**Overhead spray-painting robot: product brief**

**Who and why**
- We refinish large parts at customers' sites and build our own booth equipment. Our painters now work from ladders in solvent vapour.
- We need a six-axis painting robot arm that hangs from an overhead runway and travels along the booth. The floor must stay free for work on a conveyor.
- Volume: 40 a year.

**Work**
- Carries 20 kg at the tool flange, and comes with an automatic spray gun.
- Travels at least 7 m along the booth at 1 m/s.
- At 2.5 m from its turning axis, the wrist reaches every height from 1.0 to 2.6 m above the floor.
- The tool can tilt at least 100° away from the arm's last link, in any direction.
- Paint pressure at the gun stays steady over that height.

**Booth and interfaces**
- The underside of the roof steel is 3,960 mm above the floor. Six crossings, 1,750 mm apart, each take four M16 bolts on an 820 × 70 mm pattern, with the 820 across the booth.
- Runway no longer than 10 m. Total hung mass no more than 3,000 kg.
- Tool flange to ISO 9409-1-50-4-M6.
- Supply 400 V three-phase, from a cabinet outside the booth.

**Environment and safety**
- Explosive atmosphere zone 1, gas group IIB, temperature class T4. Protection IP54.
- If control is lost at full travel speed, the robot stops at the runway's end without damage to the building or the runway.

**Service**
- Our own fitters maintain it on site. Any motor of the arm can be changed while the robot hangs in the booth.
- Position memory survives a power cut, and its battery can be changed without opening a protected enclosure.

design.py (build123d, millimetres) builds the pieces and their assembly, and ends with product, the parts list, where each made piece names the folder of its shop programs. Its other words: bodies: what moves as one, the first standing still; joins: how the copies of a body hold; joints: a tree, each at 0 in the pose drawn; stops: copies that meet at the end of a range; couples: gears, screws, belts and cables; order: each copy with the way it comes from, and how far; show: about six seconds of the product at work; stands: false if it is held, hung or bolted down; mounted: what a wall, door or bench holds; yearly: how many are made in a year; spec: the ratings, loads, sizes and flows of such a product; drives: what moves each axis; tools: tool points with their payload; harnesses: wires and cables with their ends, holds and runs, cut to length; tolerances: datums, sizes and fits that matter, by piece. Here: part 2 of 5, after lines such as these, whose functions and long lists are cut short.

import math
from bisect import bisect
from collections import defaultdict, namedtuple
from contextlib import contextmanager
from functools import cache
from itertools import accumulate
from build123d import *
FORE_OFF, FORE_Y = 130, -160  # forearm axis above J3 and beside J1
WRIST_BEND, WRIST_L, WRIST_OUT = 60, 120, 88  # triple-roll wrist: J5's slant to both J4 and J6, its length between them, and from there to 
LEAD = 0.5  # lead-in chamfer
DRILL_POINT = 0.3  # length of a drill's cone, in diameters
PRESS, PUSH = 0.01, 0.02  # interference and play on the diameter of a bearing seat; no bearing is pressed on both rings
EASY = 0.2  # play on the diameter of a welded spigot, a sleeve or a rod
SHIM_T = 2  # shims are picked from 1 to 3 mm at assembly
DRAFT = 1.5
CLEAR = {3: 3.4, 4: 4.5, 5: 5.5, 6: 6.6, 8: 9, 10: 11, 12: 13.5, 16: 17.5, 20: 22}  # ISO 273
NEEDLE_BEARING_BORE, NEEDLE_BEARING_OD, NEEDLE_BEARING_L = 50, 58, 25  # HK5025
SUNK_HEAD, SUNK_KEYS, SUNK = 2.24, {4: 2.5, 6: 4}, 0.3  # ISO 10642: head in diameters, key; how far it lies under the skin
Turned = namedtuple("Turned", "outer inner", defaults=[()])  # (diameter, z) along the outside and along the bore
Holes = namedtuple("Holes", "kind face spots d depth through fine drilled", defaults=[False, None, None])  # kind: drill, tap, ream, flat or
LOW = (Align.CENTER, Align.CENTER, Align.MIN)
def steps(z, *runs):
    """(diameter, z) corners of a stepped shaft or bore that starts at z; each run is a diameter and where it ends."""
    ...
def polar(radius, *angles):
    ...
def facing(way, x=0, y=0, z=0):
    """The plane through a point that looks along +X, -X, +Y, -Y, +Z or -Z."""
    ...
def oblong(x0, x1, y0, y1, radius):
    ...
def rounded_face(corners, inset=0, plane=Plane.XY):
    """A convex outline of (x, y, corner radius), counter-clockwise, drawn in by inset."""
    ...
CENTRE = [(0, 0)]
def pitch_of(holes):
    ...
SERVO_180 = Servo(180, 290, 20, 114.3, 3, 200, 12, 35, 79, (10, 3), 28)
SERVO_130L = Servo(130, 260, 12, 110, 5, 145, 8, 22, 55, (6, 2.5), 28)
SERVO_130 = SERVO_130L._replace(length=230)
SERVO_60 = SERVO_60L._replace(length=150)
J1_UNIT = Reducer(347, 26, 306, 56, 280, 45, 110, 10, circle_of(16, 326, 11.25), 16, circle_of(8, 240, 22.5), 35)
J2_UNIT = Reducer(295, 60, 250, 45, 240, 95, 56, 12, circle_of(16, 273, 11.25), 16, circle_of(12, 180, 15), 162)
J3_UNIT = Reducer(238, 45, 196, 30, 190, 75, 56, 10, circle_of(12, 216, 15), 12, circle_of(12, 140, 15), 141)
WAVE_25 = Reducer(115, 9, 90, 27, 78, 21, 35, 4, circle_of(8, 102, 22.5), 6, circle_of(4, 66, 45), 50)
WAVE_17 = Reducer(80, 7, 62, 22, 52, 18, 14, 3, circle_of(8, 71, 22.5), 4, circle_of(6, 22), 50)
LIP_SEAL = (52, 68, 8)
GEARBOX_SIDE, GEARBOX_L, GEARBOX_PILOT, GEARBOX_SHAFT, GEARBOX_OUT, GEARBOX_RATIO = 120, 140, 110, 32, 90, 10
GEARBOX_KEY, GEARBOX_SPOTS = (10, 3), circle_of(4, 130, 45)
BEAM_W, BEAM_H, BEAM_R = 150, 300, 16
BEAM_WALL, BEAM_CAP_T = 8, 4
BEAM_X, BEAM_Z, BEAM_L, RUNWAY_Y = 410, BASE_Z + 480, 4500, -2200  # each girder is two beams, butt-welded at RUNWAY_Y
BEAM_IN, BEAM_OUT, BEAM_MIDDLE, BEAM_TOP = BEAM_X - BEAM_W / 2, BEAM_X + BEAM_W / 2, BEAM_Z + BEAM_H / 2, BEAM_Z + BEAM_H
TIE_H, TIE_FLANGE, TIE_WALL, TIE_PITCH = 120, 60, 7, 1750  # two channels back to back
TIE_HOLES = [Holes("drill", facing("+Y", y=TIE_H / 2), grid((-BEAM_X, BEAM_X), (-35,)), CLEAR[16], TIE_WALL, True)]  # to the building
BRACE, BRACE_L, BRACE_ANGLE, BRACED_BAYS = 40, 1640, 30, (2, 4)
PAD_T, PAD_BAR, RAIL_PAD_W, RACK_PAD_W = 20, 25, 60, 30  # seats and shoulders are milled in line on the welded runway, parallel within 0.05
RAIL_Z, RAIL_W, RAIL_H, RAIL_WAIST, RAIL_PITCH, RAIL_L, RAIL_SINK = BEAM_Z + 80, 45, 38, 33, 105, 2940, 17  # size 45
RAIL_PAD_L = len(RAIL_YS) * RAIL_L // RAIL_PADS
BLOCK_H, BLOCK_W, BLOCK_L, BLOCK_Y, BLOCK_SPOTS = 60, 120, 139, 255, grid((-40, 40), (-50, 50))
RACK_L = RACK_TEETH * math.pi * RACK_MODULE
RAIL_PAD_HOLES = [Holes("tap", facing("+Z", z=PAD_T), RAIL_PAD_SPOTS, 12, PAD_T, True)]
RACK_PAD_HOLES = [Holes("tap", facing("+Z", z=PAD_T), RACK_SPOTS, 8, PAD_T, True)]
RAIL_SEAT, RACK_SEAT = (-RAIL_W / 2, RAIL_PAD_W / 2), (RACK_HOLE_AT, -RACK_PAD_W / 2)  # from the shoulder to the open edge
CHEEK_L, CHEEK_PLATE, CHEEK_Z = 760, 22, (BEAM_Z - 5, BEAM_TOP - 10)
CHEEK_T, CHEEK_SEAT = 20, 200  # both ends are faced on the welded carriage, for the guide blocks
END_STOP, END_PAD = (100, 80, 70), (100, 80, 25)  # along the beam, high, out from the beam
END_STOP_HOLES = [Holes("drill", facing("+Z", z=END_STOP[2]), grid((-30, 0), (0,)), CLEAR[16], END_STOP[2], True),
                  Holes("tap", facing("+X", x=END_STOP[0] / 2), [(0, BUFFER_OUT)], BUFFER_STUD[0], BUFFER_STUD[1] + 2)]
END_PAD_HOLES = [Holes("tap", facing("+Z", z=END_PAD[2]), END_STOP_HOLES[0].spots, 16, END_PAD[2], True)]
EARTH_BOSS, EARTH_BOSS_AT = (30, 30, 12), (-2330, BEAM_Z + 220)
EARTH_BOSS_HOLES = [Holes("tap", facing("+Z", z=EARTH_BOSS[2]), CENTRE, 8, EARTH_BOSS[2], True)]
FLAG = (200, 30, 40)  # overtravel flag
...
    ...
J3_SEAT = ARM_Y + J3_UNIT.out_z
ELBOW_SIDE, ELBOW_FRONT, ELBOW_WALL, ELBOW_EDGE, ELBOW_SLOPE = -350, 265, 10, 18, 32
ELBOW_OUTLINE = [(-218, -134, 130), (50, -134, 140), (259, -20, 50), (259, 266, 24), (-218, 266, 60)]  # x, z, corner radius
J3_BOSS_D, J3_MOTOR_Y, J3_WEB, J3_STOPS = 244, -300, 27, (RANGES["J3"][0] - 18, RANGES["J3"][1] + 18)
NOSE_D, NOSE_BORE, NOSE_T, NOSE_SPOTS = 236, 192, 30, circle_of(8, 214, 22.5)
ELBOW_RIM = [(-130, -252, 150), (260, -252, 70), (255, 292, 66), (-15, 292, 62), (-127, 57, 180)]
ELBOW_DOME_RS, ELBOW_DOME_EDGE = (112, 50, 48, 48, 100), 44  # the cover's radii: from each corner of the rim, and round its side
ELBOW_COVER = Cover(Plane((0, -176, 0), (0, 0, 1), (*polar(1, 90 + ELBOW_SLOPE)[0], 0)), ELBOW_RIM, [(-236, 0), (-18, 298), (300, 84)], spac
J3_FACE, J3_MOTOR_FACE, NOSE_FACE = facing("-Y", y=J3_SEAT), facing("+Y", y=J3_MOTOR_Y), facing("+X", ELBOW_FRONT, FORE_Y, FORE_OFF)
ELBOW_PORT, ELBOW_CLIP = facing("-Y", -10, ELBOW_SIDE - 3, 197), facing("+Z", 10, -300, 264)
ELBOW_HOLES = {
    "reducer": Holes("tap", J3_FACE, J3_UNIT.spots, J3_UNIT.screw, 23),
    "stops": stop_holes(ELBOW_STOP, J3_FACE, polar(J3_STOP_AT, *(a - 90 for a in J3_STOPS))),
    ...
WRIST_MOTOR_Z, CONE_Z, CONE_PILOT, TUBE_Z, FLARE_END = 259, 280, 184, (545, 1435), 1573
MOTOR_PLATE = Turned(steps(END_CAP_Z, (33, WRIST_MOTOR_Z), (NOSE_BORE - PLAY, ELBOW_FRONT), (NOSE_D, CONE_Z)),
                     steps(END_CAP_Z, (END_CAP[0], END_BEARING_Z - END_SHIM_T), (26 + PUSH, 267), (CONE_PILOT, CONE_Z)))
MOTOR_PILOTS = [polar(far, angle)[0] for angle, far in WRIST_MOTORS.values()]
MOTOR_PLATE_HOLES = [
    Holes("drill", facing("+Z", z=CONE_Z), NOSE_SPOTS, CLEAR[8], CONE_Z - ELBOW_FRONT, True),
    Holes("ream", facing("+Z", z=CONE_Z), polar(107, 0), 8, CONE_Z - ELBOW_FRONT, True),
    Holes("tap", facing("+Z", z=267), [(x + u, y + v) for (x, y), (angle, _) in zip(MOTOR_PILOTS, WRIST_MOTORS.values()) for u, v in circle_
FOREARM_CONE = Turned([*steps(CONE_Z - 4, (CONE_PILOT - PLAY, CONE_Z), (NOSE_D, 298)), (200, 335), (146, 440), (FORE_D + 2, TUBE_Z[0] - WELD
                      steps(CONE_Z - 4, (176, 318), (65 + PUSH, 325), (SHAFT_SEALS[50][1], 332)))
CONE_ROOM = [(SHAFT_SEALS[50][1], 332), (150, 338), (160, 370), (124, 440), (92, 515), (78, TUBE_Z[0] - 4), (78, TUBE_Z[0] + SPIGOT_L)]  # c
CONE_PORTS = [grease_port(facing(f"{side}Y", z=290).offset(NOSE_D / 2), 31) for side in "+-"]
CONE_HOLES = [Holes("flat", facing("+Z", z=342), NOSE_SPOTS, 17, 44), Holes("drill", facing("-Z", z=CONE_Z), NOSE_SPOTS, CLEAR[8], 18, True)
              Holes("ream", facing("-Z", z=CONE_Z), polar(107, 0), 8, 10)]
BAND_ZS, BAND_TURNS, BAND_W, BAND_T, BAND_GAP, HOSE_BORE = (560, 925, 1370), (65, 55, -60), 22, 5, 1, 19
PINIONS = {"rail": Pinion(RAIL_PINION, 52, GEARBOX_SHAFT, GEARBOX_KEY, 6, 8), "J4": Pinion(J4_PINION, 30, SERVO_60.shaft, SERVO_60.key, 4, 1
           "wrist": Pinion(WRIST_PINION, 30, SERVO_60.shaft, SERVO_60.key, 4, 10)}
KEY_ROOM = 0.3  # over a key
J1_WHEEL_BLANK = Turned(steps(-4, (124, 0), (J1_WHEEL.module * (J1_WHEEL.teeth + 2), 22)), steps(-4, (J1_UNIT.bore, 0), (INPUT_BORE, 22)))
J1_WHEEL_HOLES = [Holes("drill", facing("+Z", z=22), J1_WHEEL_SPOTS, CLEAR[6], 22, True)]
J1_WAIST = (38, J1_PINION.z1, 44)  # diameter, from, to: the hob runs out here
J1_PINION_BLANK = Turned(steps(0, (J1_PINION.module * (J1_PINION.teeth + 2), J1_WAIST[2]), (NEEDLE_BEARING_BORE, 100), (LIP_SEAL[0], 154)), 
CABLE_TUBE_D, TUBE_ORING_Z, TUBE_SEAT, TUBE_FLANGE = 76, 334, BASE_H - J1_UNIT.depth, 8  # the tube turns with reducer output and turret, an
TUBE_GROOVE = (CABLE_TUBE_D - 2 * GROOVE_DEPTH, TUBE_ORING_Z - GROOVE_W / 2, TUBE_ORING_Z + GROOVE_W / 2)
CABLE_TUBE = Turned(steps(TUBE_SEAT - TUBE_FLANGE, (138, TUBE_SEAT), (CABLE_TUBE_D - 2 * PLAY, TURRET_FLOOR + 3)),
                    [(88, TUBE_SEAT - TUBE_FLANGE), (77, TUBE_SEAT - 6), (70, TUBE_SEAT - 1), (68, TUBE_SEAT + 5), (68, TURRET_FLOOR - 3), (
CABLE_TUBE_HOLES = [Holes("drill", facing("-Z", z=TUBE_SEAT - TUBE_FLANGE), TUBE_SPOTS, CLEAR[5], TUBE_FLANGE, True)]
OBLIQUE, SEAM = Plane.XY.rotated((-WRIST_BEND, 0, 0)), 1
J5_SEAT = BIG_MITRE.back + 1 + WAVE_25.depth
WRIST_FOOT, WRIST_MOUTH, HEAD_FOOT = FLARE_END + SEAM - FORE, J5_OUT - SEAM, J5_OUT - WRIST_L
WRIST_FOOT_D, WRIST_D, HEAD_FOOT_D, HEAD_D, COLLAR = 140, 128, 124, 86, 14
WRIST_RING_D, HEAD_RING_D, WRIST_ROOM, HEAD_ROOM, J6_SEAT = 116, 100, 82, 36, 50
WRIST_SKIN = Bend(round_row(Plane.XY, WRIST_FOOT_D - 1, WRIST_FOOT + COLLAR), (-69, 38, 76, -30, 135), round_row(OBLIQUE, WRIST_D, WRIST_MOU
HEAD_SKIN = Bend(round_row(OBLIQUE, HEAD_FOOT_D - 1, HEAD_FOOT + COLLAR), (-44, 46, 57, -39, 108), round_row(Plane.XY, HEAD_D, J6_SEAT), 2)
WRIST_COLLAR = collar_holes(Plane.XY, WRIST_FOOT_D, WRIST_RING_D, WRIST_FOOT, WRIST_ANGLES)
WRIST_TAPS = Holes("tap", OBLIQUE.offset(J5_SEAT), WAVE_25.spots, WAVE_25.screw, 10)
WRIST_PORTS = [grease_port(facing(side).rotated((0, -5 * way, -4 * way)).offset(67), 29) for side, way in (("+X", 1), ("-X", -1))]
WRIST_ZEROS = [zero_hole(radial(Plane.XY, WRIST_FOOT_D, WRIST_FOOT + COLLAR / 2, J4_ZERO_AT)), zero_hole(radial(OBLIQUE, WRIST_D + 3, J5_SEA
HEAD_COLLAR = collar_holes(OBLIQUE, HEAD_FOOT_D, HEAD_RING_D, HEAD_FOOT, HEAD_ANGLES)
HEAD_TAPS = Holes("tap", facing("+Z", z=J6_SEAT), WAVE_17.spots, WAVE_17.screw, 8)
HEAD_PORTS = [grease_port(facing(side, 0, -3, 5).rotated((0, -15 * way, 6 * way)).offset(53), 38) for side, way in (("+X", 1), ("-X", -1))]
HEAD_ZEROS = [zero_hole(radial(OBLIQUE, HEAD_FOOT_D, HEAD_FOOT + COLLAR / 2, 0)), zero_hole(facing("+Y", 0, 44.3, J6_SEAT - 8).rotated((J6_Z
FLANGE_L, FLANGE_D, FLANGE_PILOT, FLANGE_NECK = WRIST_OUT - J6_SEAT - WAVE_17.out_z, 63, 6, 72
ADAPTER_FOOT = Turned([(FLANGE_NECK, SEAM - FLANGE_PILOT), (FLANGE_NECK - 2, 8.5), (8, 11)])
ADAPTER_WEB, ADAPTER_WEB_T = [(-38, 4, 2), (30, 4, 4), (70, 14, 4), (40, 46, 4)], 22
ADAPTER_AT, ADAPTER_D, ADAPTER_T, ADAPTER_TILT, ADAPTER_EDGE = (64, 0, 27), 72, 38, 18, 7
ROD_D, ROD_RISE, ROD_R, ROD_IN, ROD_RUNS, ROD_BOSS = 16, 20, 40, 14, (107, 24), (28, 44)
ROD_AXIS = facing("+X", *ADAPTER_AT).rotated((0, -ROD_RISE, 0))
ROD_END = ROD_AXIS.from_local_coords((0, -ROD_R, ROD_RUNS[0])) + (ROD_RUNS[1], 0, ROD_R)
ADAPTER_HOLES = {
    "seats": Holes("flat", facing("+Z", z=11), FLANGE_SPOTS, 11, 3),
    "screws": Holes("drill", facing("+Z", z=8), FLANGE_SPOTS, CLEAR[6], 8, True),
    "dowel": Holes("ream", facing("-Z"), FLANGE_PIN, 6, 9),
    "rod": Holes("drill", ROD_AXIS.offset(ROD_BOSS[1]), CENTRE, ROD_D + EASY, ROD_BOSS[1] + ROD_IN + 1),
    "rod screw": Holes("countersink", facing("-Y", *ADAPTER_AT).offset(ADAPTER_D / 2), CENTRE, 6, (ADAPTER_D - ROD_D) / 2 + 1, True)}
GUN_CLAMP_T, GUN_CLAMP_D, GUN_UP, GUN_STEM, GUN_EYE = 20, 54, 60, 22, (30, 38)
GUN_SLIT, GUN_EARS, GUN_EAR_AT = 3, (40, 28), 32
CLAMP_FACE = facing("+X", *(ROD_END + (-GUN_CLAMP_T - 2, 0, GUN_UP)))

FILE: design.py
GUN_CLAMP_HOLES = [Holes("drill", facing("-X", -GUN_EYE[0] / 2, -GUN_UP, GUN_CLAMP_T / 2), CENTRE, CLEAR[6], (GUN_EYE[0] - ROD_D) / 2 + 1, True),
                   *(Holes(kind, facing(f"{side}Y", -GUN_EAR_AT, 0, GUN_CLAMP_T / 2).offset(GUN_EARS[1] / 2), CENTRE, d, (GUN_EARS[1] - GUN_SLIT) / 2, True)
                     for kind, side, d in (("drill", "+", CLEAR[6]), ("tap", "-", 6))),
                   Holes("drill", facing("+Z", 0, -GUN_UP, GUN_CLAMP_T), CENTRE, ROD_D + EASY, GUN_CLAMP_T, True)]
ROD_HOLES = [Holes("tap", facing("-Y", y=-ROD_D / 2), [ADAPTER_AT[::2], (CLAMP_FACE.origin.X + GUN_CLAMP_T / 2, ROD_END.Z)], 6, ROD_D, True)]

# ---- Gun: z runs from the kink of its body to the nozzle
GUN_D, GUN_L, GUN_KINK, GUN_TAIL = 40, 64, 28, (28, 50)
GUN_REAR = facing("-Z").rotated((GUN_KINK, 0, 0))
GUN_INLET = Holes("tap", GUN_REAR.offset(GUN_TAIL[1]), CENTRE, 16, 15, fine=1.5)
GUN_REGULATOR = Turned(steps(-12, (GUN_INLET.d, 0), (24, 4), (36, 14), (26, 32)))  # holds the paint's pressure at the nozzle, whatever the gun's height
GUN_ELBOW, GUN_ELBOW_D, GUN_ELBOW_L = facing("+Z", z=GUN_REGULATOR.outer[-1][1]).rotated((-90, 0, 0)).rotated((0, 0, 70)), 28, 20
GUN_BARREL = Turned([(52, 0), (52, 140), (44, 200)])
BARREL_THREAD = Holes("tap", facing("-Z"), CENTRE, 30, 24, fine=1.5)
GUN_NOSE = GUN_L + BARREL_THREAD.depth - 4
GUN_HEAD = Turned([(40, 200), (36, 290), (46, 292), (46, 315), (24, 330)])
Clip = namedtuple("Clip", "name bore height")  # height of the eye above its seat
HOSE_CLIP, CONDUIT_CLIP = Clip("Hose clip", HOSE_BORE, 20), Clip("Conduit clip", 34, 24)


# ================================================================ Modelling helpers

def cross_section(x, y0, y1, z0, z1, n, mid, slope, side):
    """The outline across X at x: y0 to y1 wide at height mid, z0 to z1 high. n: 2 an ellipse, 3 full, 6 nearly square; (above, below) if they differ. Both halves lean in from mid by slope, the draft."""
    y, half, edges = (y0 + y1) / 2, (y1 - y0) / 2, []
    for high, power in zip((z1 - mid, z0 - mid), n if isinstance(n, tuple) else (n, n)):
        if abs(high) < 1e-6:
            edges.append(Edge.make_line((x, y1, mid), (x, y0, mid)))
            continue
        lean = min(slope * abs(high), 0.6 * half)
        turns = [k * math.pi / 400 for k in range(401)]
        rise = [abs(math.sin(t)) ** (2 / power) if 0 < k < 400 else 0 for k, t in enumerate(turns)]
        fine = [Vector(x, y + (half - lean * r) * math.copysign(abs(math.cos(t)) ** (2 / power), math.cos(t)), mid + high * r) for t, r in zip(turns, rise)]
        run = [0, *accumulate((b - a).length for a, b in zip(fine, fine[1:]))]
        spots = [(bisect(run, s := run[-1] * k / 12) - 1, s) for k in range(1, 12)]
        points = [fine[0], *(fine[i] + (fine[i + 1] - fine[i]) * ((s - run[i]) / (run[i + 1] - run[i])) for i, s in spots), fine[-1]]
        ways = [Vector(0, -lean, way * high).normalized() * (run[-1] / 12) for way in (1, -1)]
        edges.append(Edge.make_spline(points, ways, parameters=list(range(13)), scale=False))
    return Wire([edges[side < 0], Edge.make_line((x, y0, mid), (x, y1, mid))] if side else edges)


def rounded(s, depth, how):
    """Rows that close the end s over depth: a "dome", a barrel about "y" or "z" (which narrows at its tip, for draft), or "flat" with an edge of that radius."""
    x, y0, y1, z0, z1, n, mid = s
    y, out = (y0 + y1) / 2, []
    for f in (0.12, 0.2, 0.3, 0.4, 0.5, 0.6, 0.7, 0.8, 0.87, 0.93, 0.97, 0.99, 1):
        fy, fz = {"dome": (f, f), "y": (1, f), "z": (f, 1 - (1 - f) ** 4 * 1.3), "flat": (1, 1)}[how]
        edge = abs(depth) * (1 - f) * (how == "flat")
        out.append((x + depth * (1 - math.sqrt(1 - f * f)), y + (y0 - y) * fy + edge, y + (y1 - y) * fy - edge, mid + (z0 - mid) * fz + edge, mid + (z1 - mid) * fz - edge, n, mid))
    return out


def even(rows):
    """Rows at even steps, on curves that pass through the given ones and never overshoot them: a loft through uneven sections bulges."""
    flat = [(*r[:5], *(r[5] if isinstance(r[5], tuple) else (r[5], r[5])), r[6]) for r in rows]
    steps = [math.hypot(b[0] - a[0], max(abs(v - u) for u, v in zip(a[1:5], b[1:5]))) for a, b in zip(flat, flat[1:])]
    rates = [[(v - u) / h for u, v in zip(a, b)] for a, b, h in zip(flat, flat[1:], steps)]
    slopes = [rates[0], *([2 * p * q / (p + q) if p * q > 0 else 0 for p, q in zip(a, b)] for a, b in zip(rates, rates[1:])), rates[-1]]
    out, count = [], min(max(round(sum(steps) / 15), 20), 40)
    for i in range(count):
        s, k = i * sum(steps) / (count - 1), 0
        while k < len(steps) - 1 and s > steps[k]:
            s, k = s - steps[k], k + 1
        t, h = s / steps[k], steps[k]
        r = [(1 + 2 * t) * (1 - t) ** 2 * a + t * (1 - t) ** 2 * h * p + t * t * (3 - 2 * t) * b + t * t * (t - 1) * h * q for a, b, p, q in zip(flat[k], flat[k + 1], slopes[k], slopes[k + 1])]
        out.append((*r[:5], (r[5], r[6]), r[7]))
    return out


def laid(rows, wall, start, end, past):
    rows = [(*r[:5], r[5] if len(r) > 5 else 2.5, r[6] if len(r) > 6 else (r[3] + r[4]) / 2) for r in rows]
    if wall:
        slope = lambda k, i: (rows[min(k + 1, len(rows) - 1)][i] - rows[max(k - 1, 0)][i]) / (rows[min(k + 1, len(rows) - 1)][0] - rows[max(k - 1, 0)][0])
        rows = [(r[0], *(r[i] + wall * math.hypot(1, slope(k, i)) * (1 if i % 2 else -1) for i in range(1, 5)), *r[5:]) for k, r in enumerate(rows)]
    for way, how in ((1, start), (-1, end)):
        first, rest = (rows[0], rows[1:]) if way > 0 else (rows[-1], rows[-2::-1])
        first = (first[0] + way * (wall if how else -past * bool(wall)), *first[1:])
        rows = ((rounded(first, way * max(how[0] - wall, 1), how[1]) if how else [first]) + rest)[::way]
    return even(rows)


def body(rows, wall=0.0, start=None, end=None, side=0, past=1.0, draft=1.5, at=Plane.XY):
    """A smooth solid along X through rows (x, y0, y1, z0, z1, n, mid); n and mid may be left off; mid = z0 (a flat bottom) is for solid bodies with square or dome ends only.
    start, end: (depth, "dome", "y", "z" or "flat") closes that end inside the first or last x, round or with an edge radius, and the next row lies further in than depth; None cuts it square and leaves it open.
    With wall: the room inside, which runs past an open end. side: 1 or -1 gives only what lies above or below mid; a room then reaches 1 past it, so that a half shell is the one less the other. at: where X, Y and Z lie."""
    rows = [(*r[:6], r[6] - side * bool(wall)) for r in laid(rows, wall, start, end, past)]
    near = [(rows[max(k - 1, 0)], rows[min(k + 1, len(rows) - 1)]) for k in range(len(rows))]
    steep = [min(math.hypot(1, max(abs(b[1] - a[1]), abs(b[2] - a[2])) / (b[0] - a[0])), 4) for a, b in near]
    return Solid.make_loft([at * cross_section(*r, math.tan(math.radians(draft)) * s, side) for r, s in zip(rows, steep)])


def led_in(shape):
    """The outside and the bore of a turned piece, with a lead-in chamfer on each square outer corner."""
    def broken(line, way):
        line, out = [(line[0][0] - way * 9, line[0][1]), *line, (line[-1][0] - way * 9, line[-1][1])], []
        for (d0, z0), (d, z), (d1, z1) in zip(line, line[1:], line[2:]):
            if way < 0 and d <= 16 and line[0][1] < z < line[-1][1]:  # a drilled way between two seats
                out.append((d, z))
            elif z0 == z and d1 == d and way * (d - d0) > 3 * LEAD:
                out += [(d - 2 * way * LEAD, z), (d, z + LEAD)]
            elif z1 == z and d0 == d and way * (d - d1) > 3 * LEAD:
                out += [(d, z - LEAD), (d - 2 * way * LEAD, z)]
            else:
                out.append((d, z))
        return out
    return Turned(broken(shape.outer, 1), broken(shape.inner, -1) if shape.inner else ())


def half_section(shape, plane=Plane.XY, lead=True):
    """Half the section of a round piece about the plane's normal."""
    outer, inner = led_in(shape) if lead else shape
    inner = inner or [(0, outer[0][1]), (0, outer[-1][1])]
    return Face(Wire.make_polygon([plane.from_local_coords((d / 2, 0, z)) for d, z in (*outer, *inner[::-1])]))


def turn(shape, plane=Plane.XY, mode=Mode.ADD, lead=True):
    revolve(half_section(shape, plane, lead), Axis(plane.origin, plane.z_dir), mode=mode)


def boss(plane, d, z0, z1, draft=0, mode=Mode.ADD):
    """A round boss from z0 to z1 on the plane's normal; d holds at z1, and it widens toward z0 by its draft."""
    turn(Turned([(d + 2 * abs(z1 - z0) * math.tan(math.radians(draft)), z0), (d, z1)]), plane, mode, lead=False)


def seat(plane, *runs):
    """A stepped bore under a face, with a lead-in; each run is a diameter and its depth."""
    line = steps(0, *((d, -depth) for d, depth in runs))
    mouth = line[0][0]
    turn(Turned([(mouth + 2 * LEAD, 1), (mouth + 2 * LEAD, 0), (mouth, -LEAD), *line[1:]]), plane, Mode.SUBTRACT, lead=False)


def groove(outside, d, z0, z1):
    turn(Turned(steps(z0, (outside, z1)), steps(z0, (d, z1))), mode=Mode.SUBTRACT, lead=False)


def drilled_depth(holes):
    """How deep the drill's full diameter goes: past a blind thread or reamed length."""
    past = 3 * pitch_of(holes) if holes.kind == "tap" else 2 * (holes.kind == "ream")
    return holes.drilled or holes.depth + past * (not holes.through)


def sunk_mouth(d):
    return SUNK_HEAD * d + 2 * SUNK


def sink(groups):
    """Cuts groups of holes into the piece in work."""
    for holes in groups.values() if isinstance(groups, dict) else groups:
        line = steps(0.5, (holes.d, -holes.depth - 0.5 * holes.through))
        if holes.kind == "countersink":
            mouth, way_in = sunk_mouth(holes.d), CLEAR[holes.d]
            line = [(mouth + 1, 0.5), *steps((way_in - mouth) / 2, (way_in, line[-1][1]))]
        if holes.kind == "drill" and not holes.through:
            line.append((0, -holes.depth - DRILL_POINT * holes.d))
        if drilled_depth(holes) > holes.depth:
            line += steps(-holes.depth, (holes.d - (pitch_of(holes) if holes.kind == "tap" else 0.2), -drilled_depth(holes)))
        cutter = Solid.revolve(half_section(Turned(line), lead=False), 360, Axis.Z)
        add([holes.face.location * Pos(x, y) * cutter for x, y in holes.spots], mode=Mode.SUBTRACT)


def backlash(module):
    return 0.08 * module


def flank(module, teeth, count=6):
    """(radius, half the tooth's angle) from root to tip of a 20 degree involute."""
    pitch, angle = module * teeth / 2, math.radians(20)
    base, root, tip = pitch * math.cos(angle), pitch - 1.25 * module, pitch + module
    involute = lambda a: math.tan(a) - a
    low = max(root, base)
    radii = [root] * (root < base) + [low + (tip - low) * k / (count - 1) for k in range(count)]
    return [(r, (math.pi * module / 2 - backlash(module)) / (2 * pitch) + involute(angle) - involute(math.acos(min(base / r, 1)))) for r in radii]


def toothed(side, teeth, z):
    """The closed outline of all teeth at height z, the first on +X."""
    return Wire.make_polygon([(r * math.cos(a := 2 * math.pi * k / teeth + way * half), r * math.sin(a), z) for k in range(teeth) for way in (-1, 1) for r, half in side[::-way]])


def cut_teeth(gear):
    rim = Wire.make_circle(gear.module * (gear.teeth / 2 + 2), Plane.XY.offset(gear.z0))
    extrude(Face(rim, [toothed(flank(gear.module, gear.teeth, 5), gear.teeth, gear.z0)]), gear.z1 - gear.z0, dir=(0, 0, 1), mode=Mode.SUBTRACT)


def keyway(bore, key, z0, z1, mode=Mode.SUBTRACT):
    """A DIN 6885 keyway on +X of a bore, or the key that stands on a shaft."""
    room = mode == Mode.SUBTRACT
    with Locations((0, 0, z0)):
        Box(bore / 2 + key[1] + KEY_ROOM * room, key[0] - 0.02 * (not room), z1 - z0, align=(Align.MIN, Align.CENTER, Align.MIN), mode=mode)


def drafted(corners, plane, height, draft=DRAFT, inset=0):
    """That outline, raised along the plane's normal (or against it) with draft."""
    lean = abs(height) * math.tan(math.radians(draft))
    return Solid.make_loft([rounded_face(corners, inset, plane).outer_wire(), rounded_face(corners, inset + lean, plane.offset(height)).outer_wire()], ruled=True)


def bent_skin(bend):
    """A smooth solid with oval sections, in two halves that meet on the YZ plane."""
    halves = [Face.make_bezier_surface([[(0, y0, z0), (side * width, y0, z0), (side * width, y1, z1), (0, y1, z1)] for y0, z0, y1, z1, width in bend[:3]],
                                       [[pull, pull / 3, pull / 3, pull] for pull in (1, bend.pull, 1)]) for side in (-1, 1)]
    ends = [Face(Wire([half.edges().sort_by_distance((side * width / 2, (y0 + y1) / 2, (z0 + z1) / 2))[0] for half, side in zip(halves, (-1, 1))]))
            for y0, z0, y1, z1, width in (bend.start, bend.end)]
    return Solid(Shell(halves + ends))


def octagon(half, flat, radius):
    return [(*tuple(Vector(half, side * flat).rotate(Axis.Z, 90 * k))[:2], radius) for k in range(4) for side in (-1, 1)]


def box_section(plane, w, h, wall=TUBE_WALL, radius=2 * TUBE_WALL):
    corners = oblong(-w / 2, w / 2, -h / 2, h / 2, radius)
    return Face(rounded_face(corners, 0, plane).outer_wire(), [rounded_face(corners, wall, plane).outer_wire()])


# ================================================================ Castings and covers
# Each casting has a skin and a cored room; stock is what the foundry leaves on faces that are machined.

def base_cone(inset, z0):
    """The base's body, from a rounded square at the flange to a round top."""
    foot, top = BASE_FOOT / 2, BASE_TOP_D / 2 + 1
    low = rounded_face(oblong(-foot, foot, -foot, foot, BASE_FOOT_R), inset, Plane.XY.offset(z0))
    high = rounded_face(oblong(-top, top, -top, top, top - 10), inset, Plane.XY.offset(BASE_CONE_H))
    return low, high, oblong(-top, top, -top, top, top - 10)


def base_pockets(grow):
    corners = oblong(POCKET_AT, 2 * POCKET_AT, -POCKET_W / 2, POCKET_W / 2, 16)
    return [Rot(0, 0, 45 + 90 * k) * drafted(corners, Plane.XY.offset(BASE_FLANGE - 4 * grow), BASE_H, -2, -grow) for k in range(4)]


def base_skin(stock=0):
    low, high, top = base_cone(0, BASE_FLANGE)
    with BuildPart() as skin:
        add(drafted(octagon(BASE_HALF, BASE_FLAT, 20), Plane.XY.offset(-stock), BASE_FLANGE + stock, inset=-stock * math.tan(math.radians(DRAFT))))
        loft([low, high], ruled=True)
        add(drafted(top, Plane.XY.offset(BASE_CONE_H), BASE_H - BASE_LAND[1] - BASE_CONE_H))
        boss(Plane.XY, BASE_LAND[0] - stock / 20, BASE_CEILING, BASE_H + stock, DRAFT)
        boss(facing("+Z", -J1_STOP_AT), MAIN_STOP.boss, BASE_CONE_H, J1_STOP_Z, DRAFT)  # block of the J1 stop
        add(base_pockets(0), mode=Mode.SUBTRACT)
        with BuildSketch(Plane.YZ.offset(BOX_X - 2.5 * stock)) as box:  # connector box
            lean = BOX_H * math.tan(math.radians(DRAFT))
            Polygon((-BOX_W / 2 - lean, -stock), (BOX_W / 2 + lean, -stock), (BOX_W / 2, BOX_H), (-BOX_W / 2, BOX_H), align=None)
            fillet(box.vertices().group_by(Axis.Y)[-1], 26)
        extrude(amount=-BOX_X + 2.5 * stock - BASE_TOP_D / 2 + 70)
        add(drafted(oblong(BASE_TOP_D / 2, VALVE_BOSS, -28, 28, 8), Plane.XY, PURGE_Z + 28))  # boss of the purge valve
    return skin.part


def base_room(stock=0):
    low, high, top = base_cone(BASE_WALL + 2, BASE_FLANGE)
    with BuildPart() as room:
        loft([low, high], ruled=True)
        extrude(low, BASE_FLANGE + stock + 1, dir=(0, 0, -1))
        add(drafted(top, Plane.XY.offset(BASE_CONE_H), BASE_CEILING - BASE_CONE_H, inset=BASE_WALL + 2))
        add(base_pockets(BASE_WALL), mode=Mode.SUBTRACT)
        with BuildSketch(facing("+X", BOX_X + 20, 0, BOX_H / 2)):
            RectangleRounded(BOX_W - 2 * BASE_WALL, BOX_H - 2 * BASE_WALL, 18)
        extrude(amount=-BOX_X - BASE_TOP_D / 2 + 60)
        with BuildSketch(facing("+X", BOX_X + 20, 0, BOX_H / 2)):
            RectangleRounded(*BOX_MOUTH, 10)
        extrude(amount=-21 - 3 * stock)
        boss(Plane.XY, J1_UNIT.od, BASE_CEILING - 12, BASE_H, mode=Mode.SUBTRACT)  # ring for the reducer's screws
        boss(facing("+Z", -J1_STOP_AT), MAIN_STOP.d, BASE_CONE_H, BASE_H, mode=Mode.SUBTRACT)
        boss(Plane.XY, J1_UNIT.pilot - 2 * stock, BASE_CONE_H - 10, BASE_H + stock + 1)
    return room.part


BASE_SEAT = (J1_UNIT.pilot, BASE_H - BASE_CEILING + 13)
BASE_SOCKETS = stop_sockets(MAIN_STOP, BASE_HOLES["stop"])


def make_base():
    with BuildPart() as base:
        add(base_skin())
        add(base_room(), mode=Mode.SUBTRACT)
        seat(facing("+Z", z=BASE_H), BASE_SEAT)
        for face, runs in BASE_SOCKETS:
            seat(face, *runs)
        sink(BASE_HOLES)
    return base.part


TURRET_AXES = Plane((0, 0, 0), (0, 0, 1), (0, 1, 0))


def turret_roof(inset):
    """What lies above the turret's top, which falls away from the parting."""
    top, fall = TURRET_TOP + 6 - inset, 400 * math.tan(math.radians(DRAFT))
    corners = ((-400, top - fall), (0, top), (400, top - fall), (400, top + 100), (-400, top + 100))
    return Solid.extrude(Face(Wire.make_polygon([(-400, y, z) for y, z in corners])), (1000, 0, 0))


def turret_skin(stock=0):
    half = MAIN_STOP.boss / 2
    with BuildPart() as skin:
        add(body(TURRET_ROWS, at=TURRET_AXES))
        add(turret_roof(0), mode=Mode.SUBTRACT)
        boss(Plane.XY, NECK_D, J1_OUT - RECESS - stock, TURRET_FLOOR + 5)
        turn(NECK_COLLAR, lead=False)
        for z in TURRET_RIB_ZS:
            add(drafted(TURRET_RIB, facing("-Y", 0, TURRET_RIB_Y, z), -26, -2 * DRAFT))
        boss(J2_FACE, J2_BOSS_D - stock / 20, J2_SEAT - J2_BOSS_END, stock, DRAFT)
        for (x, y), angle in zip(TURRET_HOLES["stops"].spots, J2_STOPS):  # ears of the J2 stop posts
            ear = Plane(J2_FACE.location * Pos(x, y, stock) * Rot(0, 0, 90 - angle))
            add(drafted(oblong(-2 * half, half, -half, half, half - 2), ear, J2_SEAT - stock, -DRAFT, stock / 40))
        with BuildSketch(Plane.XY.offset(J1_OUT - 4)):  # lug of the J1 stop
            Polygon(*J1_LUG, align=None)
        extrude(amount=J1_LUG_T)
        boss(TURRET_PORT, PORT_PAD, -30, stock)
        boss(TURRET_CLIP, 24, -20, 0)
        add(drafted(oblong(-REST_PAD[0] / 2, REST_PAD[0] / 2, -REST_PAD[1] / 2, REST_PAD[1] / 2, 6), REST_FACE, -28, -10))
    return skin.part


def turret_room(stock=0):
    rows = [(r[0] - 12 * (k == 0), *r[1:]) for k, r in enumerate(TURRET_ROWS)]
    with BuildPart() as room:
        add(body(rows, TURRET_WALL, at=TURRET_AXES))
        add(turret_roof(TURRET_WALL), mode=Mode.SUBTRACT)
        split(bisect_by=Plane.XY.offset(TURRET_FLOOR))
        turn(Turned([*TOWER.outer[:-1], (TOWER.outer[-1][0], J1_MOTOR_AT[2] + stock)]), facing("+Z", *J1_MOTOR_AT[:2]), Mode.SUBTRACT, lead=False)
        boss(J2_MOTOR_FACE, J2_BOSS_D - 10, -40, 3, mode=Mode.SUBTRACT)  # pad of the J2 motor
        boss(TURRET_PORT, PORT_PAD, -22, 0, mode=Mode.SUBTRACT)
        boss(POST_FACE, POST_BOSS, -14, 0, DRAFT, Mode.SUBTRACT)
        split(bisect_by=TURRET_COVER.rim.offset(-RIM_T), keep=Keep.BOTTOM)
        extrude(rounded_face(TURRET_COVER.outline, RIM_W, TURRET_COVER.rim.offset(stock + 1)), RIM_T + stock + 2, dir=-TURRET_COVER.rim.z_dir)
    return room.part


def make_turret():
    with BuildPart() as turret:
        add(turret_skin())
        split(bisect_by=TURRET_COVER.rim, keep=Keep.BOTTOM)
        add(turret_room(), mode=Mode.SUBTRACT)
        for face, runs in TURRET_SEATS.values():
            seat(face, *runs)
        boss(Plane.XY.offset(GEAR_ROOM_TOP), CABLE_TUBE_D, -1, *ORING_LEAD, Mode.SUBTRACT)
        socket = Turned([*steps(1, (J2_STOP.d, -J2_STOP.socket)), (J2_STOP.d - J2_STOP.point / 0.3, -J2_STOP.socket - J2_STOP.point)])
        for x, y in TURRET_SOCKETS.spots:
            turn(socket, Plane(J2_FACE.location * Pos(x, y)), Mode.SUBTRACT, lead=False)
        sink(TURRET_HOLES)
    return turret.part


TURRET_SEATS = {
    "neck": (facing("-Z", z=J1_OUT - RECESS), [(J1_UNIT.out_d, RECESS), (GEAR_ROOM_D, GEAR_ROOM_TOP - J1_OUT + RECESS), (CABLE_TUBE_D, TURRET_FLOOR - J1_OUT + RECESS + 1)]),
    "J1 motor": (facing("+Z", *J1_MOTOR_AT), [(SERVO_130L.pilot, 7), (LIP_SEAL[1], 7 + LIP_SEAL[2]), (PINION_WAY, J1_MOTOR_AT[2] - NEEDLE_Z - NEEDLE_BEARING_L - 1),
                                              (NEEDLE_BEARING_OD - 2 * PRESS, J1_MOTOR_AT[2] - NEEDLE_Z), (54, J1_MOTOR_AT[2] - J1_OUT + 1)]),
    "J2": (J2_FACE, [(J2_UNIT.pilot, J2_UNIT.depth + 3), (J2_ROOM_D, J2_MOTOR_Y - J2_SEAT - J2_WEB)]),
    "J2 motor face": (J2_MOTOR_FACE.offset(3), [(230, 3)]),
    "J2 motor": (J2_MOTOR_FACE, [(SERVO_180.pilot, 7), (LIP_SEAL[1], 7 + LIP_SEAL[2]), (PINION_WAY, J2_WEB + 1)]),
    "port": (TURRET_PORT, [(PORT_D, 24)])}
TURRET_SOCKETS = Holes("ream", J2_FACE, TURRET_HOLES["stops"].spots, J2_STOP.d, J2_STOP.socket, drilled=J2_STOP.socket)


def scoop(circles, z0, z1):
    """The drafted hollow round a hub's screws."""
    def outline(z):
        grow = (z - SCOOP_FLOOR) * math.tan(math.radians(3))
        (xa, ra), (xb, rb) = circles
        way = math.copysign(1, xb - xa)
        cos = (ra - rb) / (xb - xa)
        sin = math.sqrt(1 - cos * cos)
        a, b = ([(x + (r + grow) * cos, side * (r + grow) * sin, z) for side in (1, -1)] for x, r in circles)
        return Wire([Edge.make_three_point_arc(a[0], (xa - way * (ra + grow), 0, z), a[1]), Edge.make_line(a[1], b[1]),
                     Edge.make_three_point_arc(b[1], (xb + way * (rb + grow), 0, z), b[0]), Edge.make_line(b[0], a[0])])
    return Solid.make_loft([outline(z0), outline(z1)], ruled=True)


def arm_skin(stock=0):
    with BuildPart() as skin:
        add(body(ARM_ROWS, start=(ARM_ROWS[0][2], "z"), end=(ARM_ROWS[-1][2], "z")))
        with BuildSketch(Plane.XZ):
            for first, middle, last in ARM_SLOPES:
                with BuildLine():
                    ThreePointArc(first, middle, last)
                    Polyline(last, (last[0], 160), (first[0], 160), first)
                make_face()
        extrude(amount=200, both=True, mode=Mode.SUBTRACT)
        for x, d, _ in ARM_PADS:
            boss(facing("-Z", x), d - stock / 20, 4 - ARM_PARTING, RECESS + stock, DRAFT)
        for x, height, length in ARM_LUGS:  # meet the stop posts
            add(drafted(oblong(-LUG_D / 2, LUG_D / 2, -length / 2, length / 2, LUG_D / 2 - 1), facing("+Z", x, 0, -height), height + 16, -2))
        for x in CORE_HOLES:
            boss(facing("-Z", x), CORE_HOLE_D + 22, -16, -CORE_PAD, 10)
    return skin.part


def arm_room():
    with BuildPart() as room:
        add(body(ARM_ROOM, ARM_WALL, start=(25, "flat"), end=(25, "flat")))
        boss(facing("+X", z=SCOOP_FLOOR + HOLDER_40.side / 2), TUNNEL_D, *(inner[0] for _, inner in SCOOPS))
        for circles in SCOOPS:
            add(scoop(circles, SCOOP_FLOOR, 140))
        ramp = oblong(-HOLDER_40.thick / 2 - 2, HOLDER_40.thick / 2 + 2, -HOLDER_40.side / 2 - 2, HOLDER_40.side / 2 + 2, 4)  # aims the conduit out of the scoop
        extrude(rounded_face(ramp, 0, ARM_CLAMPS["elbow clamp"]), SCOOP_FLOOR, dir=(0, 0, -1), mode=Mode.SUBTRACT)
    return room.part


def make_upper_arm():
    with BuildPart() as arm:
        add(arm_skin())
        add(arm_room(), mode=Mode.SUBTRACT)
        for x, _, unit in ARM_PADS:
            seat(facing("-Z", x, 0, -RECESS), (unit.out_d, RECESS))
        for x in CORE_HOLES:
            seat(facing("-Z", x, 0, CORE_PAD), (CORE_HOLE_D, 20))
        sink(ARM_HOLES)
    return arm.part


ELBOW_PARTING = facing("-Y", y=ELBOW_SIDE + ELBOW_EDGE + 2)


def elbow_shell(inset):
    with BuildPart() as shell:
        add(drafted(ELBOW_OUTLINE, ELBOW_PARTING, ELBOW_EDGE + 2 - inset, inset=inset))
        fillet(shell.faces().sort_by(Axis.Y)[0].edges(), ELBOW_EDGE - inset)
        add(drafted(ELBOW_OUTLINE, ELBOW_PARTING, ELBOW_SIDE, inset=inset))
    return shell.part


def elbow_skin(stock=0):
    with BuildPart() as skin:
        add(elbow_shell(0))
        boss(J3_FACE, J3_BOSS_D - stock / 20, -20, stock, DRAFT)
        for x, y in ELBOW_HOLES["stops"].spots:
            boss(Plane(J3_FACE.location * Pos(x, y)), ELBOW_STOP.boss, -34, stock, DRAFT)
        boss(ELBOW_PORT, PORT_PAD, -8, stock, DRAFT)
        with BuildSketch(NOSE_FACE.offset(stock)):  # the forearm's pad runs on to the parting
            Circle(NOSE_D / 2 + 2)
            reach = ELBOW_PARTING.origin.Y - FORE_Y
            Polygon((4, NOSE_D / 2 + 2), (reach, NOSE_D / 2 + 7), (reach, -NOSE_D / 2 - 7), (4, -NOSE_D / 2 - 2), align=None)
        extrude(amount=-20 - stock)
    return skin.part


def elbow_room(stock=0):
    with BuildPart() as room:
        add(elbow_shell(ELBOW_WALL))
        turn(Turned([(J3_BOSS_D, -50), (J3_BOSS_D - 4, -26), (180, -6), (180, stock)]), J3_MOTOR_FACE, Mode.SUBTRACT, lead=False)
        with BuildSketch(NOSE_FACE):  # thick wall for the forearm's screws
            Circle(NOSE_D / 2 + 2)
            Rectangle(NOSE_D + 4, NOSE_D, align=(Align.CENTER, Align.MIN))
        extrude(amount=-NOSE_T, mode=Mode.SUBTRACT)
        for x, y in ELBOW_HOLES["stops"].spots:
            turn(Turned([(24, -74), *steps(-ELBOW_STOP.socket - 3, (ELBOW_STOP.boss - 4, 0))]), Plane(J3_FACE.location * Pos(x, y)), Mode.SUBTRACT, lead=False)
        split(bisect_by=ELBOW_COVER.rim.offset(-RIM_T), keep=Keep.BOTTOM)
        extrude(rounded_face(ELBOW_COVER.outline, RIM_W, ELBOW_COVER.rim.offset(stock + 1)), RIM_T + stock + 2, dir=-ELBOW_COVER.rim.z_dir)
    return room.part


ELBOW_SEATS = {
    "J3": (J3_FACE, [(J3_UNIT.pilot, J3_UNIT.depth + 2), (J3_UNIT.pilot - 12, J3_MOTOR_Y - J3_SEAT - J3_WEB)]),
    "motor": (J3_MOTOR_FACE, [(SERVO_130.pilot, 7), (LIP_SEAL[1], 7 + LIP_SEAL[2]), (PINION_WAY, J3_WEB + 1)]),
    "nose": (NOSE_FACE, [(NOSE_BORE, NOSE_T + 1)]),
    "port": (ELBOW_PORT, [(PORT_D, ELBOW_WALL + 4)])}
ELBOW_SOCKETS = stop_sockets(ELBOW_STOP, ELBOW_HOLES["stops"])


def make_elbow_housing():
    with BuildPart() as elbow:
        add(elbow_skin())
        split(bisect_by=ELBOW_COVER.rim, keep=Keep.BOTTOM)
        add(elbow_room(), mode=Mode.SUBTRACT)
        for face, runs in (*ELBOW_SEATS.values(), *ELBOW_SOCKETS):
            seat(face, *runs)
        sink(ELBOW_HOLES)
    return elbow.part

def roof_planes(cover, inset):
    return [Plane((0, y0, z0), (1, 0, 0), (0, z0 - z1, y1 - y0)).offset(-inset) for (y0, z0), (y1, z1) in zip(cover.roof, cover.roof[1:])]


def turret_dome(inset):
    """A cover's dome stands on its joint face: inset 0 is its outside, the wall its inside."""
    with BuildPart() as dome:
        extrude(rounded_face(TURRET_RIM, COVER_FLANGE + inset), TURRET_COVER.roof[1][1] + 5, taper=COVER_DRAFT)
        for plane in roof_planes(TURRET_COVER, inset):
            split(bisect_by=plane, keep=Keep.BOTTOM)
        roofs = dome.faces().filter_by(GeomType.PLANE).filter_by(lambda f: f.normal_at().Z > 0.3)
        fillet(ShapeList(dict.fromkeys(edge for roof in roofs for edge in roof.edges())), COVER_R - inset)
    return dome.part


def elbow_dome(inset):
    """Its back leans forward and sweeps round the J3 motor into a flank that slopes to the forearm."""
    back, side = roof_planes(ELBOW_COVER, inset)
    corners, walls = [Vector(x, y) for x, y, _ in ELBOW_RIM], [back]
    for a, b in zip(corners[1:], corners[2:] + corners[:1]):
        out = (b - a).cross(Vector(0, 0, 1)).normalized()
        walls.append(Plane(a - out * (COVER_FLANGE + inset), z_dir=out + (0, 0, math.tan(math.radians(DRAFT)))))
    with BuildPart() as dome:
        Box(1000, 1000, 640)
        for plane in (*walls, side):
            split(bisect_by=plane, keep=Keep.BOTTOM)
        lying_in = lambda *planes: dome.edges().filter_by(lambda edge: all(abs(plane.to_local_coords(edge @ 0.5).Z) < 0.01 for plane in planes))
        for k, radius in enumerate(ELBOW_DOME_RS):
            fillet(lying_in(walls[k - 1], walls[k]), radius - inset)
        fillet(lying_in(side), ELBOW_DOME_EDGE - inset)
        split(bisect_by=Plane.XY)
    return dome.part


def gate_land(dome):
    top = dome.bounding_box().max.Z
    middle = section(dome, Plane.XY.offset(top - 1), mode=Mode.PRIVATE).center()
    return facing("+Z", round(middle.X), round(middle.Y, 1), round(top + GATE_LAND[2], 1))


def make_cover(cover, form):
    dome = form(0)
    land = gate_land(dome)
    with BuildPart() as shell:
        add(drafted(cover.outline, Plane.XY, COVER_FLANGE_T))
        add(dome)
        with BuildSketch(land):
            Rectangle(*GATE_LAND[:2])
        extrude(amount=-COVER_T / 2)
        add(form(COVER_T), mode=Mode.SUBTRACT)
        sink([cover_holes(cover)])
    return shell.part


def cover_holes(cover):
    return Holes("drill", facing("+Z", z=COVER_FLANGE_T), cover.screws, CLEAR[5], COVER_FLANGE_T, True)


def make_turret_cover():
    return make_cover(TURRET_COVER, turret_dome)


def make_elbow_cover():
    return make_cover(ELBOW_COVER, elbow_dome)


def make_gasket(cover):
    with BuildPart() as gasket:
        extrude(rounded_face(cover.outline), GASKET_T)
        extrude(rounded_face(cover.outline, RIM_W - 2), GASKET_T, mode=Mode.SUBTRACT)
        with Locations(*cover.screws):
            Hole(SPACER_HOLE / 2)
    return gasket.part


def make_turret_gasket():
    return make_gasket(TURRET_COVER)


def make_elbow_gasket():
    return make_gasket(ELBOW_COVER)


def make_forearm_cone():
    with BuildPart() as cone:
        outer, inner = led_in(FOREARM_CONE)
        turn(Turned(outer, [*inner[:-2], *CONE_ROOM]), lead=False)
        sink(CONE_HOLES + CONE_PORTS)
    return cone.part


def wrist_skin():
    with BuildPart() as skin:
        boss(Plane.XY, WRIST_FOOT_D, WRIST_FOOT, WRIST_FOOT + COLLAR)
        add(bent_skin(WRIST_SKIN))
    return skin.part


def wrist_room():
    with BuildPart() as room:
        Sphere(WRIST_ROOM / 2 + 1, rotation=(0, 0, 90))
        boss(Plane.XY, WRIST_ROOM, WRIST_FOOT, 0)
        boss(OBLIQUE, WRIST_ROOM - 2, 0, J5_SEAT)
    return room.part


WRIST_SEATS = {"ring": (facing("-Z", z=WRIST_FOOT), [(WRIST_RING_D, COLLAR)]),
               "mouth": (OBLIQUE.offset(WRIST_MOUTH), [(WAVE_25.od + 2, WRIST_MOUTH - J5_SEAT)]),
               "reducer": (WRIST_TAPS.face, [(WAVE_25.pilot, WAVE_25.depth + 1)])}


def make_wrist_housing():
    with BuildPart() as housing:
        add(wrist_skin())
        add(wrist_room(), mode=Mode.SUBTRACT)
        for face, runs in WRIST_SEATS.values():
            seat(face, *runs)
        sink([WRIST_TAPS, *WRIST_COLLAR, *WRIST_PORTS, *WRIST_ZEROS])
    return housing.part


def head_skin():
    with BuildPart() as skin:
        boss(OBLIQUE, HEAD_FOOT_D, HEAD_FOOT, HEAD_FOOT + COLLAR)
        add(bent_skin(HEAD_SKIN))
    return skin.part


HEAD_SEATS = {"ring": (facing("-Z").rotated((-WRIST_BEND, 0, 0)).offset(-HEAD_FOOT), [(HEAD_RING_D, COLLAR), (HEAD_ROOM, 4 - HEAD_FOOT)]),
              "reducer": (HEAD_TAPS.face, [(WAVE_17.pilot, WAVE_17.depth + 1), (HEAD_ROOM + 1, J6_SEAT)])}


def make_wrist_head():
    with BuildPart() as head:
        add(head_skin())
        for face, runs in HEAD_SEATS.values():
            seat(face, *runs)
        sink([HEAD_TAPS, *HEAD_COLLAR, *HEAD_PORTS, *HEAD_ZEROS])
    return head.part


def adapter_skin():
    tilted, half = facing("+Z", *ADAPTER_AT).rotated((0, ADAPTER_TILT, 0)), ADAPTER_T / 2
    with BuildPart() as skin:
        turn(Turned([(0, -half - 1), (ADAPTER_D, 1 - half), (ADAPTER_D, half - 1), (0, half + 1)]), tilted, lead=False)  # crowned for draft
        fillet(skin.edges().filter_by(GeomType.CIRCLE).group_by(SortBy.RADIUS)[-1], ADAPTER_EDGE)
        turn(Turned([(ROD_BOSS[0] + 5, 0), (ROD_BOSS[0], ROD_BOSS[1] - 1), (8, ROD_BOSS[1])]), ROD_AXIS, lead=False)
        turn(ADAPTER_FOOT, lead=False)
        for side in (-1, 1):
            add(drafted(ADAPTER_WEB, Plane.XZ, side * ADAPTER_WEB_T / 2, 2 * DRAFT))
    return skin.part


ADAPTER_SEAT = (facing("-Z", z=SEAM - FLANGE_PILOT), [(FLANGE_D, FLANGE_PILOT - SEAM)])


def make_gun_adapter():
    face, runs = ADAPTER_SEAT
    with BuildPart() as adapter:
        add(adapter_skin())
        seat(face, *runs)
        sink(ADAPTER_HOLES)
    return adapter.part


# ================================================================ Runway and carriage

def make_beam():
    with BuildPart() as beam:
        extrude(box_section(facing("+Y"), BEAM_W, BEAM_H, BEAM_WALL, BEAM_R), BEAM_L, dir=(0, 1, 0))
    return beam.part


def make_beam_cap():
    """Set back by half the wall for a corner weld."""
    with BuildPart() as cap:
        with BuildSketch():
            RectangleRounded(BEAM_W - BEAM_WALL, BEAM_H - BEAM_WALL, BEAM_R - BEAM_WALL / 2)
        extrude(amount=BEAM_CAP_T)
    return cap.part


def make_cross_tie():
    with BuildPart() as tie:
        with BuildSketch(Plane.YZ):
            Rectangle(TIE_H, TIE_FLANGE, align=(Align.CENTER, Align.MIN))
            with Locations((0, TIE_WALL)):
                Rectangle(TIE_H - 2 * TIE_WALL, TIE_FLANGE, align=(Align.CENTER, Align.MIN), mode=Mode.SUBTRACT)
        extrude(amount=BEAM_OUT - BEAM_R, both=True)
        sink(TIE_HOLES)
    return tie.part


def make_long_brace():
    with BuildPart() as brace:
        extrude(box_section(Plane.YZ, BRACE, BRACE), BRACE_L / 2, both=True)
    return brace.part


BRACE_FOOT = BRACE / 2 / math.sin(math.radians(2 * BRACE_ANGLE))  # where a short brace meets the long one


def make_short_brace():
    with BuildPart() as brace:
        extrude(box_section(Plane.YZ, BRACE, BRACE), BRACE_L / 2, dir=(1, 0, 0))
        split(bisect_by=Plane((BRACE_FOOT, 0, 0), z_dir=(*polar(1, 90 - 2 * BRACE_ANGLE)[0], 0)))
    return brace.part


def make_flat_bar(size, holes=()):
    with BuildPart() as bar:
        Box(*size, align=LOW)
        sink(holes)
    return bar.part


RAIL_PAD, RACK_PAD = (RAIL_PAD_L - 2, RAIL_PAD_W, PAD_BAR), (round(RACK_L) - 2, RACK_PAD_W, PAD_BAR)


def make_pad(size, across, holes):
    """A bar with a milled seat, which leaves a reference shoulder along one edge."""
    with BuildPart() as pad:
        Box(*size, align=LOW)
        with Locations((0, sum(across) / 2, PAD_T)):
            Box(size[0], abs(across[1] - across[0]), PAD_BAR, align=LOW, mode=Mode.SUBTRACT)
        sink(holes)
    return pad.part


def make_rail_pad():
    return make_pad(RAIL_PAD, RAIL_SEAT, RAIL_PAD_HOLES)


def make_rack_pad():
    return make_pad(RACK_PAD, RACK_SEAT, RACK_PAD_HOLES)


def make_roller_post():
    return make_flat_bar(ROLLER_POST, ROLLER_POST_HOLES)


def make_end_stop():
    return make_flat_bar(END_STOP, END_STOP_HOLES)


def make_end_pad():
    return make_flat_bar(END_PAD, END_PAD_HOLES)


def make_earth_boss():
    return make_flat_bar(EARTH_BOSS, EARTH_BOSS_HOLES)


def make_overtravel_flag():
    return make_flat_bar(FLAG)


def make_anchor_bar():
    return make_flat_bar(ANCHOR_BAR, ANCHOR_HOLES)


def make_catch_block():
    return make_flat_bar(CATCH, CATCH_HOLES)


def make_bracket_pad():
    return make_flat_bar(BRACKET_PAD)


def make_tray_bracket():
    with BuildPart() as bracket:
        extrude(box_section(Plane.YZ.offset(BRACKET_PAD[2]), BRACKET_W, BRACKET_H, TAPPED_WALL, 2 * TAPPED_WALL), BRACKET_L - BRACKET_PAD[2], dir=(1, 0, 0))
        sink(BRACKET_HOLES)
    return bracket.part


def make_chain_tray(spots=()):
    with BuildPart() as tray:
        extrude(box_section(facing("-Y", z=TRAY_H), TRAY_W, 2 * TRAY_H, TRAY_T, 2 * TRAY_T), (TRAY_L - TRAY_GAP) / 2, both=True)
        split(bisect_by=Plane.XY.offset(TRAY_H), keep=Keep.BOTTOM)
        sink([Holes("drill", facing("+Z", z=TRAY_T), [*TRAY_SPOTS, *spots], CLEAR[6], TRAY_T, True)])
    return tray.part


def make_anchor_tray():
    return make_chain_tray(ANCHOR_SPOTS)


def make_foot_plate():
    with BuildPart() as plate:
        extrude(rounded_face(octagon(FOOT_HALF, FOOT_FLAT, 20)), FOOT_T)
        sink(FOOT_HOLES)
    return plate.part


def make_deck_plate():
    with BuildPart() as plate:
        extrude(rounded_face(oblong(-CHEEK_X - 10, CHEEK_X + 10, -PEDESTAL_Y - 12, PEDESTAL_Y + 12, 10)), DECK_T)
    return plate.part


def make_pedestal_end():
    with BuildPart() as plate:
        Box(2 * PEDESTAL_X, PEDESTAL_H, PEDESTAL_T, align=(Align.CENTER, Align.MIN, Align.MIN))
    return plate.part


def make_pedestal_side():
    with BuildPart() as plate:
        Box(2 * (PEDESTAL_Y - PEDESTAL_T), PEDESTAL_H, PEDESTAL_T, align=(Align.CENTER, Align.MIN, Align.MIN))
        sink(EARTH_HOLES)
    return plate.part


def make_carriage_cheek():
    with BuildPart() as cheek:
        extrude(rounded_face(oblong(-CHEEK_L / 2, CHEEK_L / 2, CHEEK_Z[0] - RAIL_Z, CHEEK_Z[1] - RAIL_Z, 10)), CHEEK_PLATE)
        with BuildSketch(), Locations((0, PINION_Z - RAIL_Z)):
            RectangleRounded(DRIVE_WINDOW, DRIVE_WINDOW, 10)
        extrude(amount=CHEEK_PLATE, mode=Mode.SUBTRACT)
        with Locations(CHEEK_FACE), GridLocations(CHEEK_L, 0, 2, 1):
            Box(2 * CHEEK_SEAT, CHEEK_L, CHEEK_PLATE, align=LOW, mode=Mode.SUBTRACT)
        sink(CHEEK_HOLES)
    return cheek.part


def make_block_shim():
    """Takes up the gauge of the welded runway and carriage."""
    with BuildPart() as shim:
        with BuildSketch():
            RectangleRounded(BLOCK_W - 10, BLOCK_W + 4, 4)
            with Locations(*BLOCK_SPOTS):
                Circle(CLEAR[12] / 2, mode=Mode.SUBTRACT)
        extrude(amount=SHIM_T)
    return shim.part


def make_carriage_web():
    x, y, d = WEB_WINDOW
    with BuildPart() as web:
        Box(WEB_W, WEB_H, PEDESTAL_T, align=(Align.CENTER, Align.MIN, Align.MIN))
        with Locations((x, y)):
            Hole(d / 2)
        sink(WEB_HOLES)
    return web.part


def make_drive_plate():
    w, h, t = DRIVE_PLATE
    with BuildPart() as plate:
        with BuildSketch():
            RectangleRounded(w, h, 6)
            Circle(GEARBOX_PILOT / 2, mode=Mode.SUBTRACT)
            with Locations(*DRIVE_SPOTS):  # slots set the mesh
                SlotCenterToCenter(3, 12, rotation=90, mode=Mode.SUBTRACT)
        extrude(amount=t)
        sink(DRIVE_PLATE_HOLES)
    return plate.part


DRIVE_PLATE_HOLES = [Holes("drill", facing("+Z", z=DRIVE_PLATE[2]), GEARBOX_SPOTS, CLEAR[8], DRIVE_PLATE[2], True)]


def make_outrigger_arm():
    with BuildPart() as arm:
        with BuildLine() as path:
            root = Line((0, 0), (RIGGER_RUNS[0], 0))
            knee = JernArc(root @ 1, root % 1, RIGGER_R, RIGGER_BEND)
            PolarLine(knee @ 1, RIGGER_RUNS[1], RIGGER_BEND)
        sweep(box_section(Plane.YZ, RIGGER, RIGGER), path.wire())
    return arm.part


def make_outrigger_rung():
    with BuildPart() as rung:
        extrude(box_section(Plane.YZ, BRACE, BRACE), PEDESTAL_Y, both=True)
    return rung.part


def make_outrigger_plate():
    w, l, t = TIP_PLATE
    with BuildPart() as plate:
        extrude(rounded_face(oblong(-w / 2, w / 2 + 8, -l / 2, l / 2, 12)), t)
        sink(TIP_HOLES)
    return plate.part


def make_riser():
    with BuildPart() as riser:
        extrude(box_section(Plane.XY, RISER_T, RISER_W, TAPPED_WALL, 2 * TAPPED_WALL), RISER_L, dir=(0, 0, 1))
        sink(RISER_HOLES)
    return riser.part


def make_chain_arm():
    with BuildPart() as arm:
        with BuildSketch() as outline:
            Polygon(*CHAIN_ARM, align=None)
            fillet(outline.vertices(), 8)
        extrude(amount=CHAIN_ARM_T)
        sink(CHAIN_ARM_HOLES)
    return arm.part


# ================================================================ Arm

def make_connector_plate():
    with BuildPart() as plate:
        with BuildSketch():
            RectangleRounded(PLATE_W, PLATE_H, COVER_R)
            with Locations(*BOX_SPOTS):
                Circle(CLEAR[6] / 2, mode=Mode.SUBTRACT)
            with Locations((SOCKET_AT, 0)):
                RectangleRounded(*SOCKET_CUT, 3, mode=Mode.SUBTRACT)
            with Locations(CELL_AT):
                Circle(CELL_CUT / 2, mode=Mode.SUBTRACT)
        extrude(amount=PLATE_T)
        sink(CONNECTOR_HOLES)
    return plate.part


CONNECTOR_HOLES = [Holes("tap", facing("+Z", SOCKET_AT, 0, PLATE_T), SOCKET_SPOTS, 5, PLATE_T, True),
                   Holes("tap", facing("+Z", *BOARD_AT, PLATE_T), BOARD_SPOTS, 3, PLATE_T, True),
                   Holes("tap", facing("+Z", *CELL_AT, PLATE_T), CELL_SPOTS, 5, PLATE_T, True)]


def make_connector_gasket():
    with BuildPart() as gasket:
        with BuildSketch():
            RectangleRounded(PLATE_W, PLATE_H, COVER_R)
            RectangleRounded(*BOX_MOUTH, 10, mode=Mode.SUBTRACT)
            with Locations(*BOX_SPOTS):
                Circle(SPACER_HOLE / 2, mode=Mode.SUBTRACT)
        extrude(amount=GASKET_T)
    return gasket.part


def make_encoder_board():
    with BuildPart() as board:
        Box(BOARD_W, BOARD_H, BOARD_T, align=LOW)
        with Locations(*BOARD_SPOTS):
            Hole(1.6)
    return board.part


def make_tie_post():
    with BuildPart() as post:
        boss(Plane.XY, POST_D, -POST_IN, POST_L - POST_IN)
    return post.part


def make_tie_hook():
    with BuildPart() as hook:
        with BuildLine(Plane.XZ) as path:
            FilletPolyline((0, -POST_IN), (0, HOOK_DROP), (-HOOK_L, HOOK_DROP), radius=HOOK_R)
        sweep(Face(Wire.make_circle(POST_D / 2, Plane.XY.offset(-POST_IN))), path.wire())
    return hook.part


def make_round(shape, holes=(), gear=None):
    """A turned piece, with its holes and teeth."""
    with BuildPart() as piece:
        turn(shape)
        sink(holes)
        if gear:
            cut_teeth(gear)
    return piece.part


def make_stop_post():
    return make_round(stop_post(MAIN_STOP))


def make_elbow_stop_post():
    return make_round(stop_post(ELBOW_STOP))


def pinion_blank(pinion):
    gear = pinion.gear
    return Turned(steps(0, (pinion.hub, gear.z0), (gear.module * (gear.teeth + 2), gear.z1)), steps(0, (pinion.bore, gear.z1)))


def pinion_holes(pinion):
    return [Holes("tap", facing("+X", pinion.hub / 2, 0, pinion.screw_z), CENTRE, pinion.screw, (pinion.hub - pinion.bore) / 2, True)]


def make_pinion(pinion):
    with BuildPart() as piece:
        turn(pinion_blank(pinion))
        cut_teeth(pinion.gear)
        keyway(pinion.bore, pinion.key, 0, pinion.gear.z1)
        sink(pinion_holes(pinion))
    return piece.part


def make_rail_pinion():
    return make_pinion(PINIONS["rail"])


def make_j4_pinion():
    return make_pinion(PINIONS["J4"])


def make_wrist_pinion():
    return make_pinion(PINIONS["wrist"])


J1_KEYWAY = (122, 154)


def make_j1_pinion():
    with BuildPart() as pinion:
        turn(J1_PINION_BLANK)
        groove(LIP_SEAL[0], *J1_WAIST)
        cut_teeth(J1_PINION)
        keyway(SERVO_130.shaft, SERVO_130.key, *J1_KEYWAY)
    return pinion.part


def make_j1_wheel():
    return make_round(J1_WHEEL_BLANK, J1_WHEEL_HOLES, J1_WHEEL)


def make_cable_tube():
    with BuildPart() as tube:
        turn(CABLE_TUBE)
        groove(CABLE_TUBE_D, *TUBE_GROOVE)
        sink(CABLE_TUBE_HOLES)
    return tube.part


def make_motor_plate():
    with BuildPart() as plate:
        turn(MOTOR_PLATE)
        for x, y in MOTOR_PILOTS:
            seat(facing("-Z", x, y, WRIST_MOTOR_Z), (SERVO_60.pilot, 9))
        sink(MOTOR_PLATE_HOLES)
    return plate.part


def make_tube(d, wall, z0, z1, holes=()):
    with BuildPart() as tube:
        with BuildSketch(Plane.XY.offset(z0)):
            Circle(d / 2)
            Circle(d / 2 - wall, mode=Mode.SUBTRACT)
        extrude(amount=z1 - z0)
        sink(holes)
    return tube.part
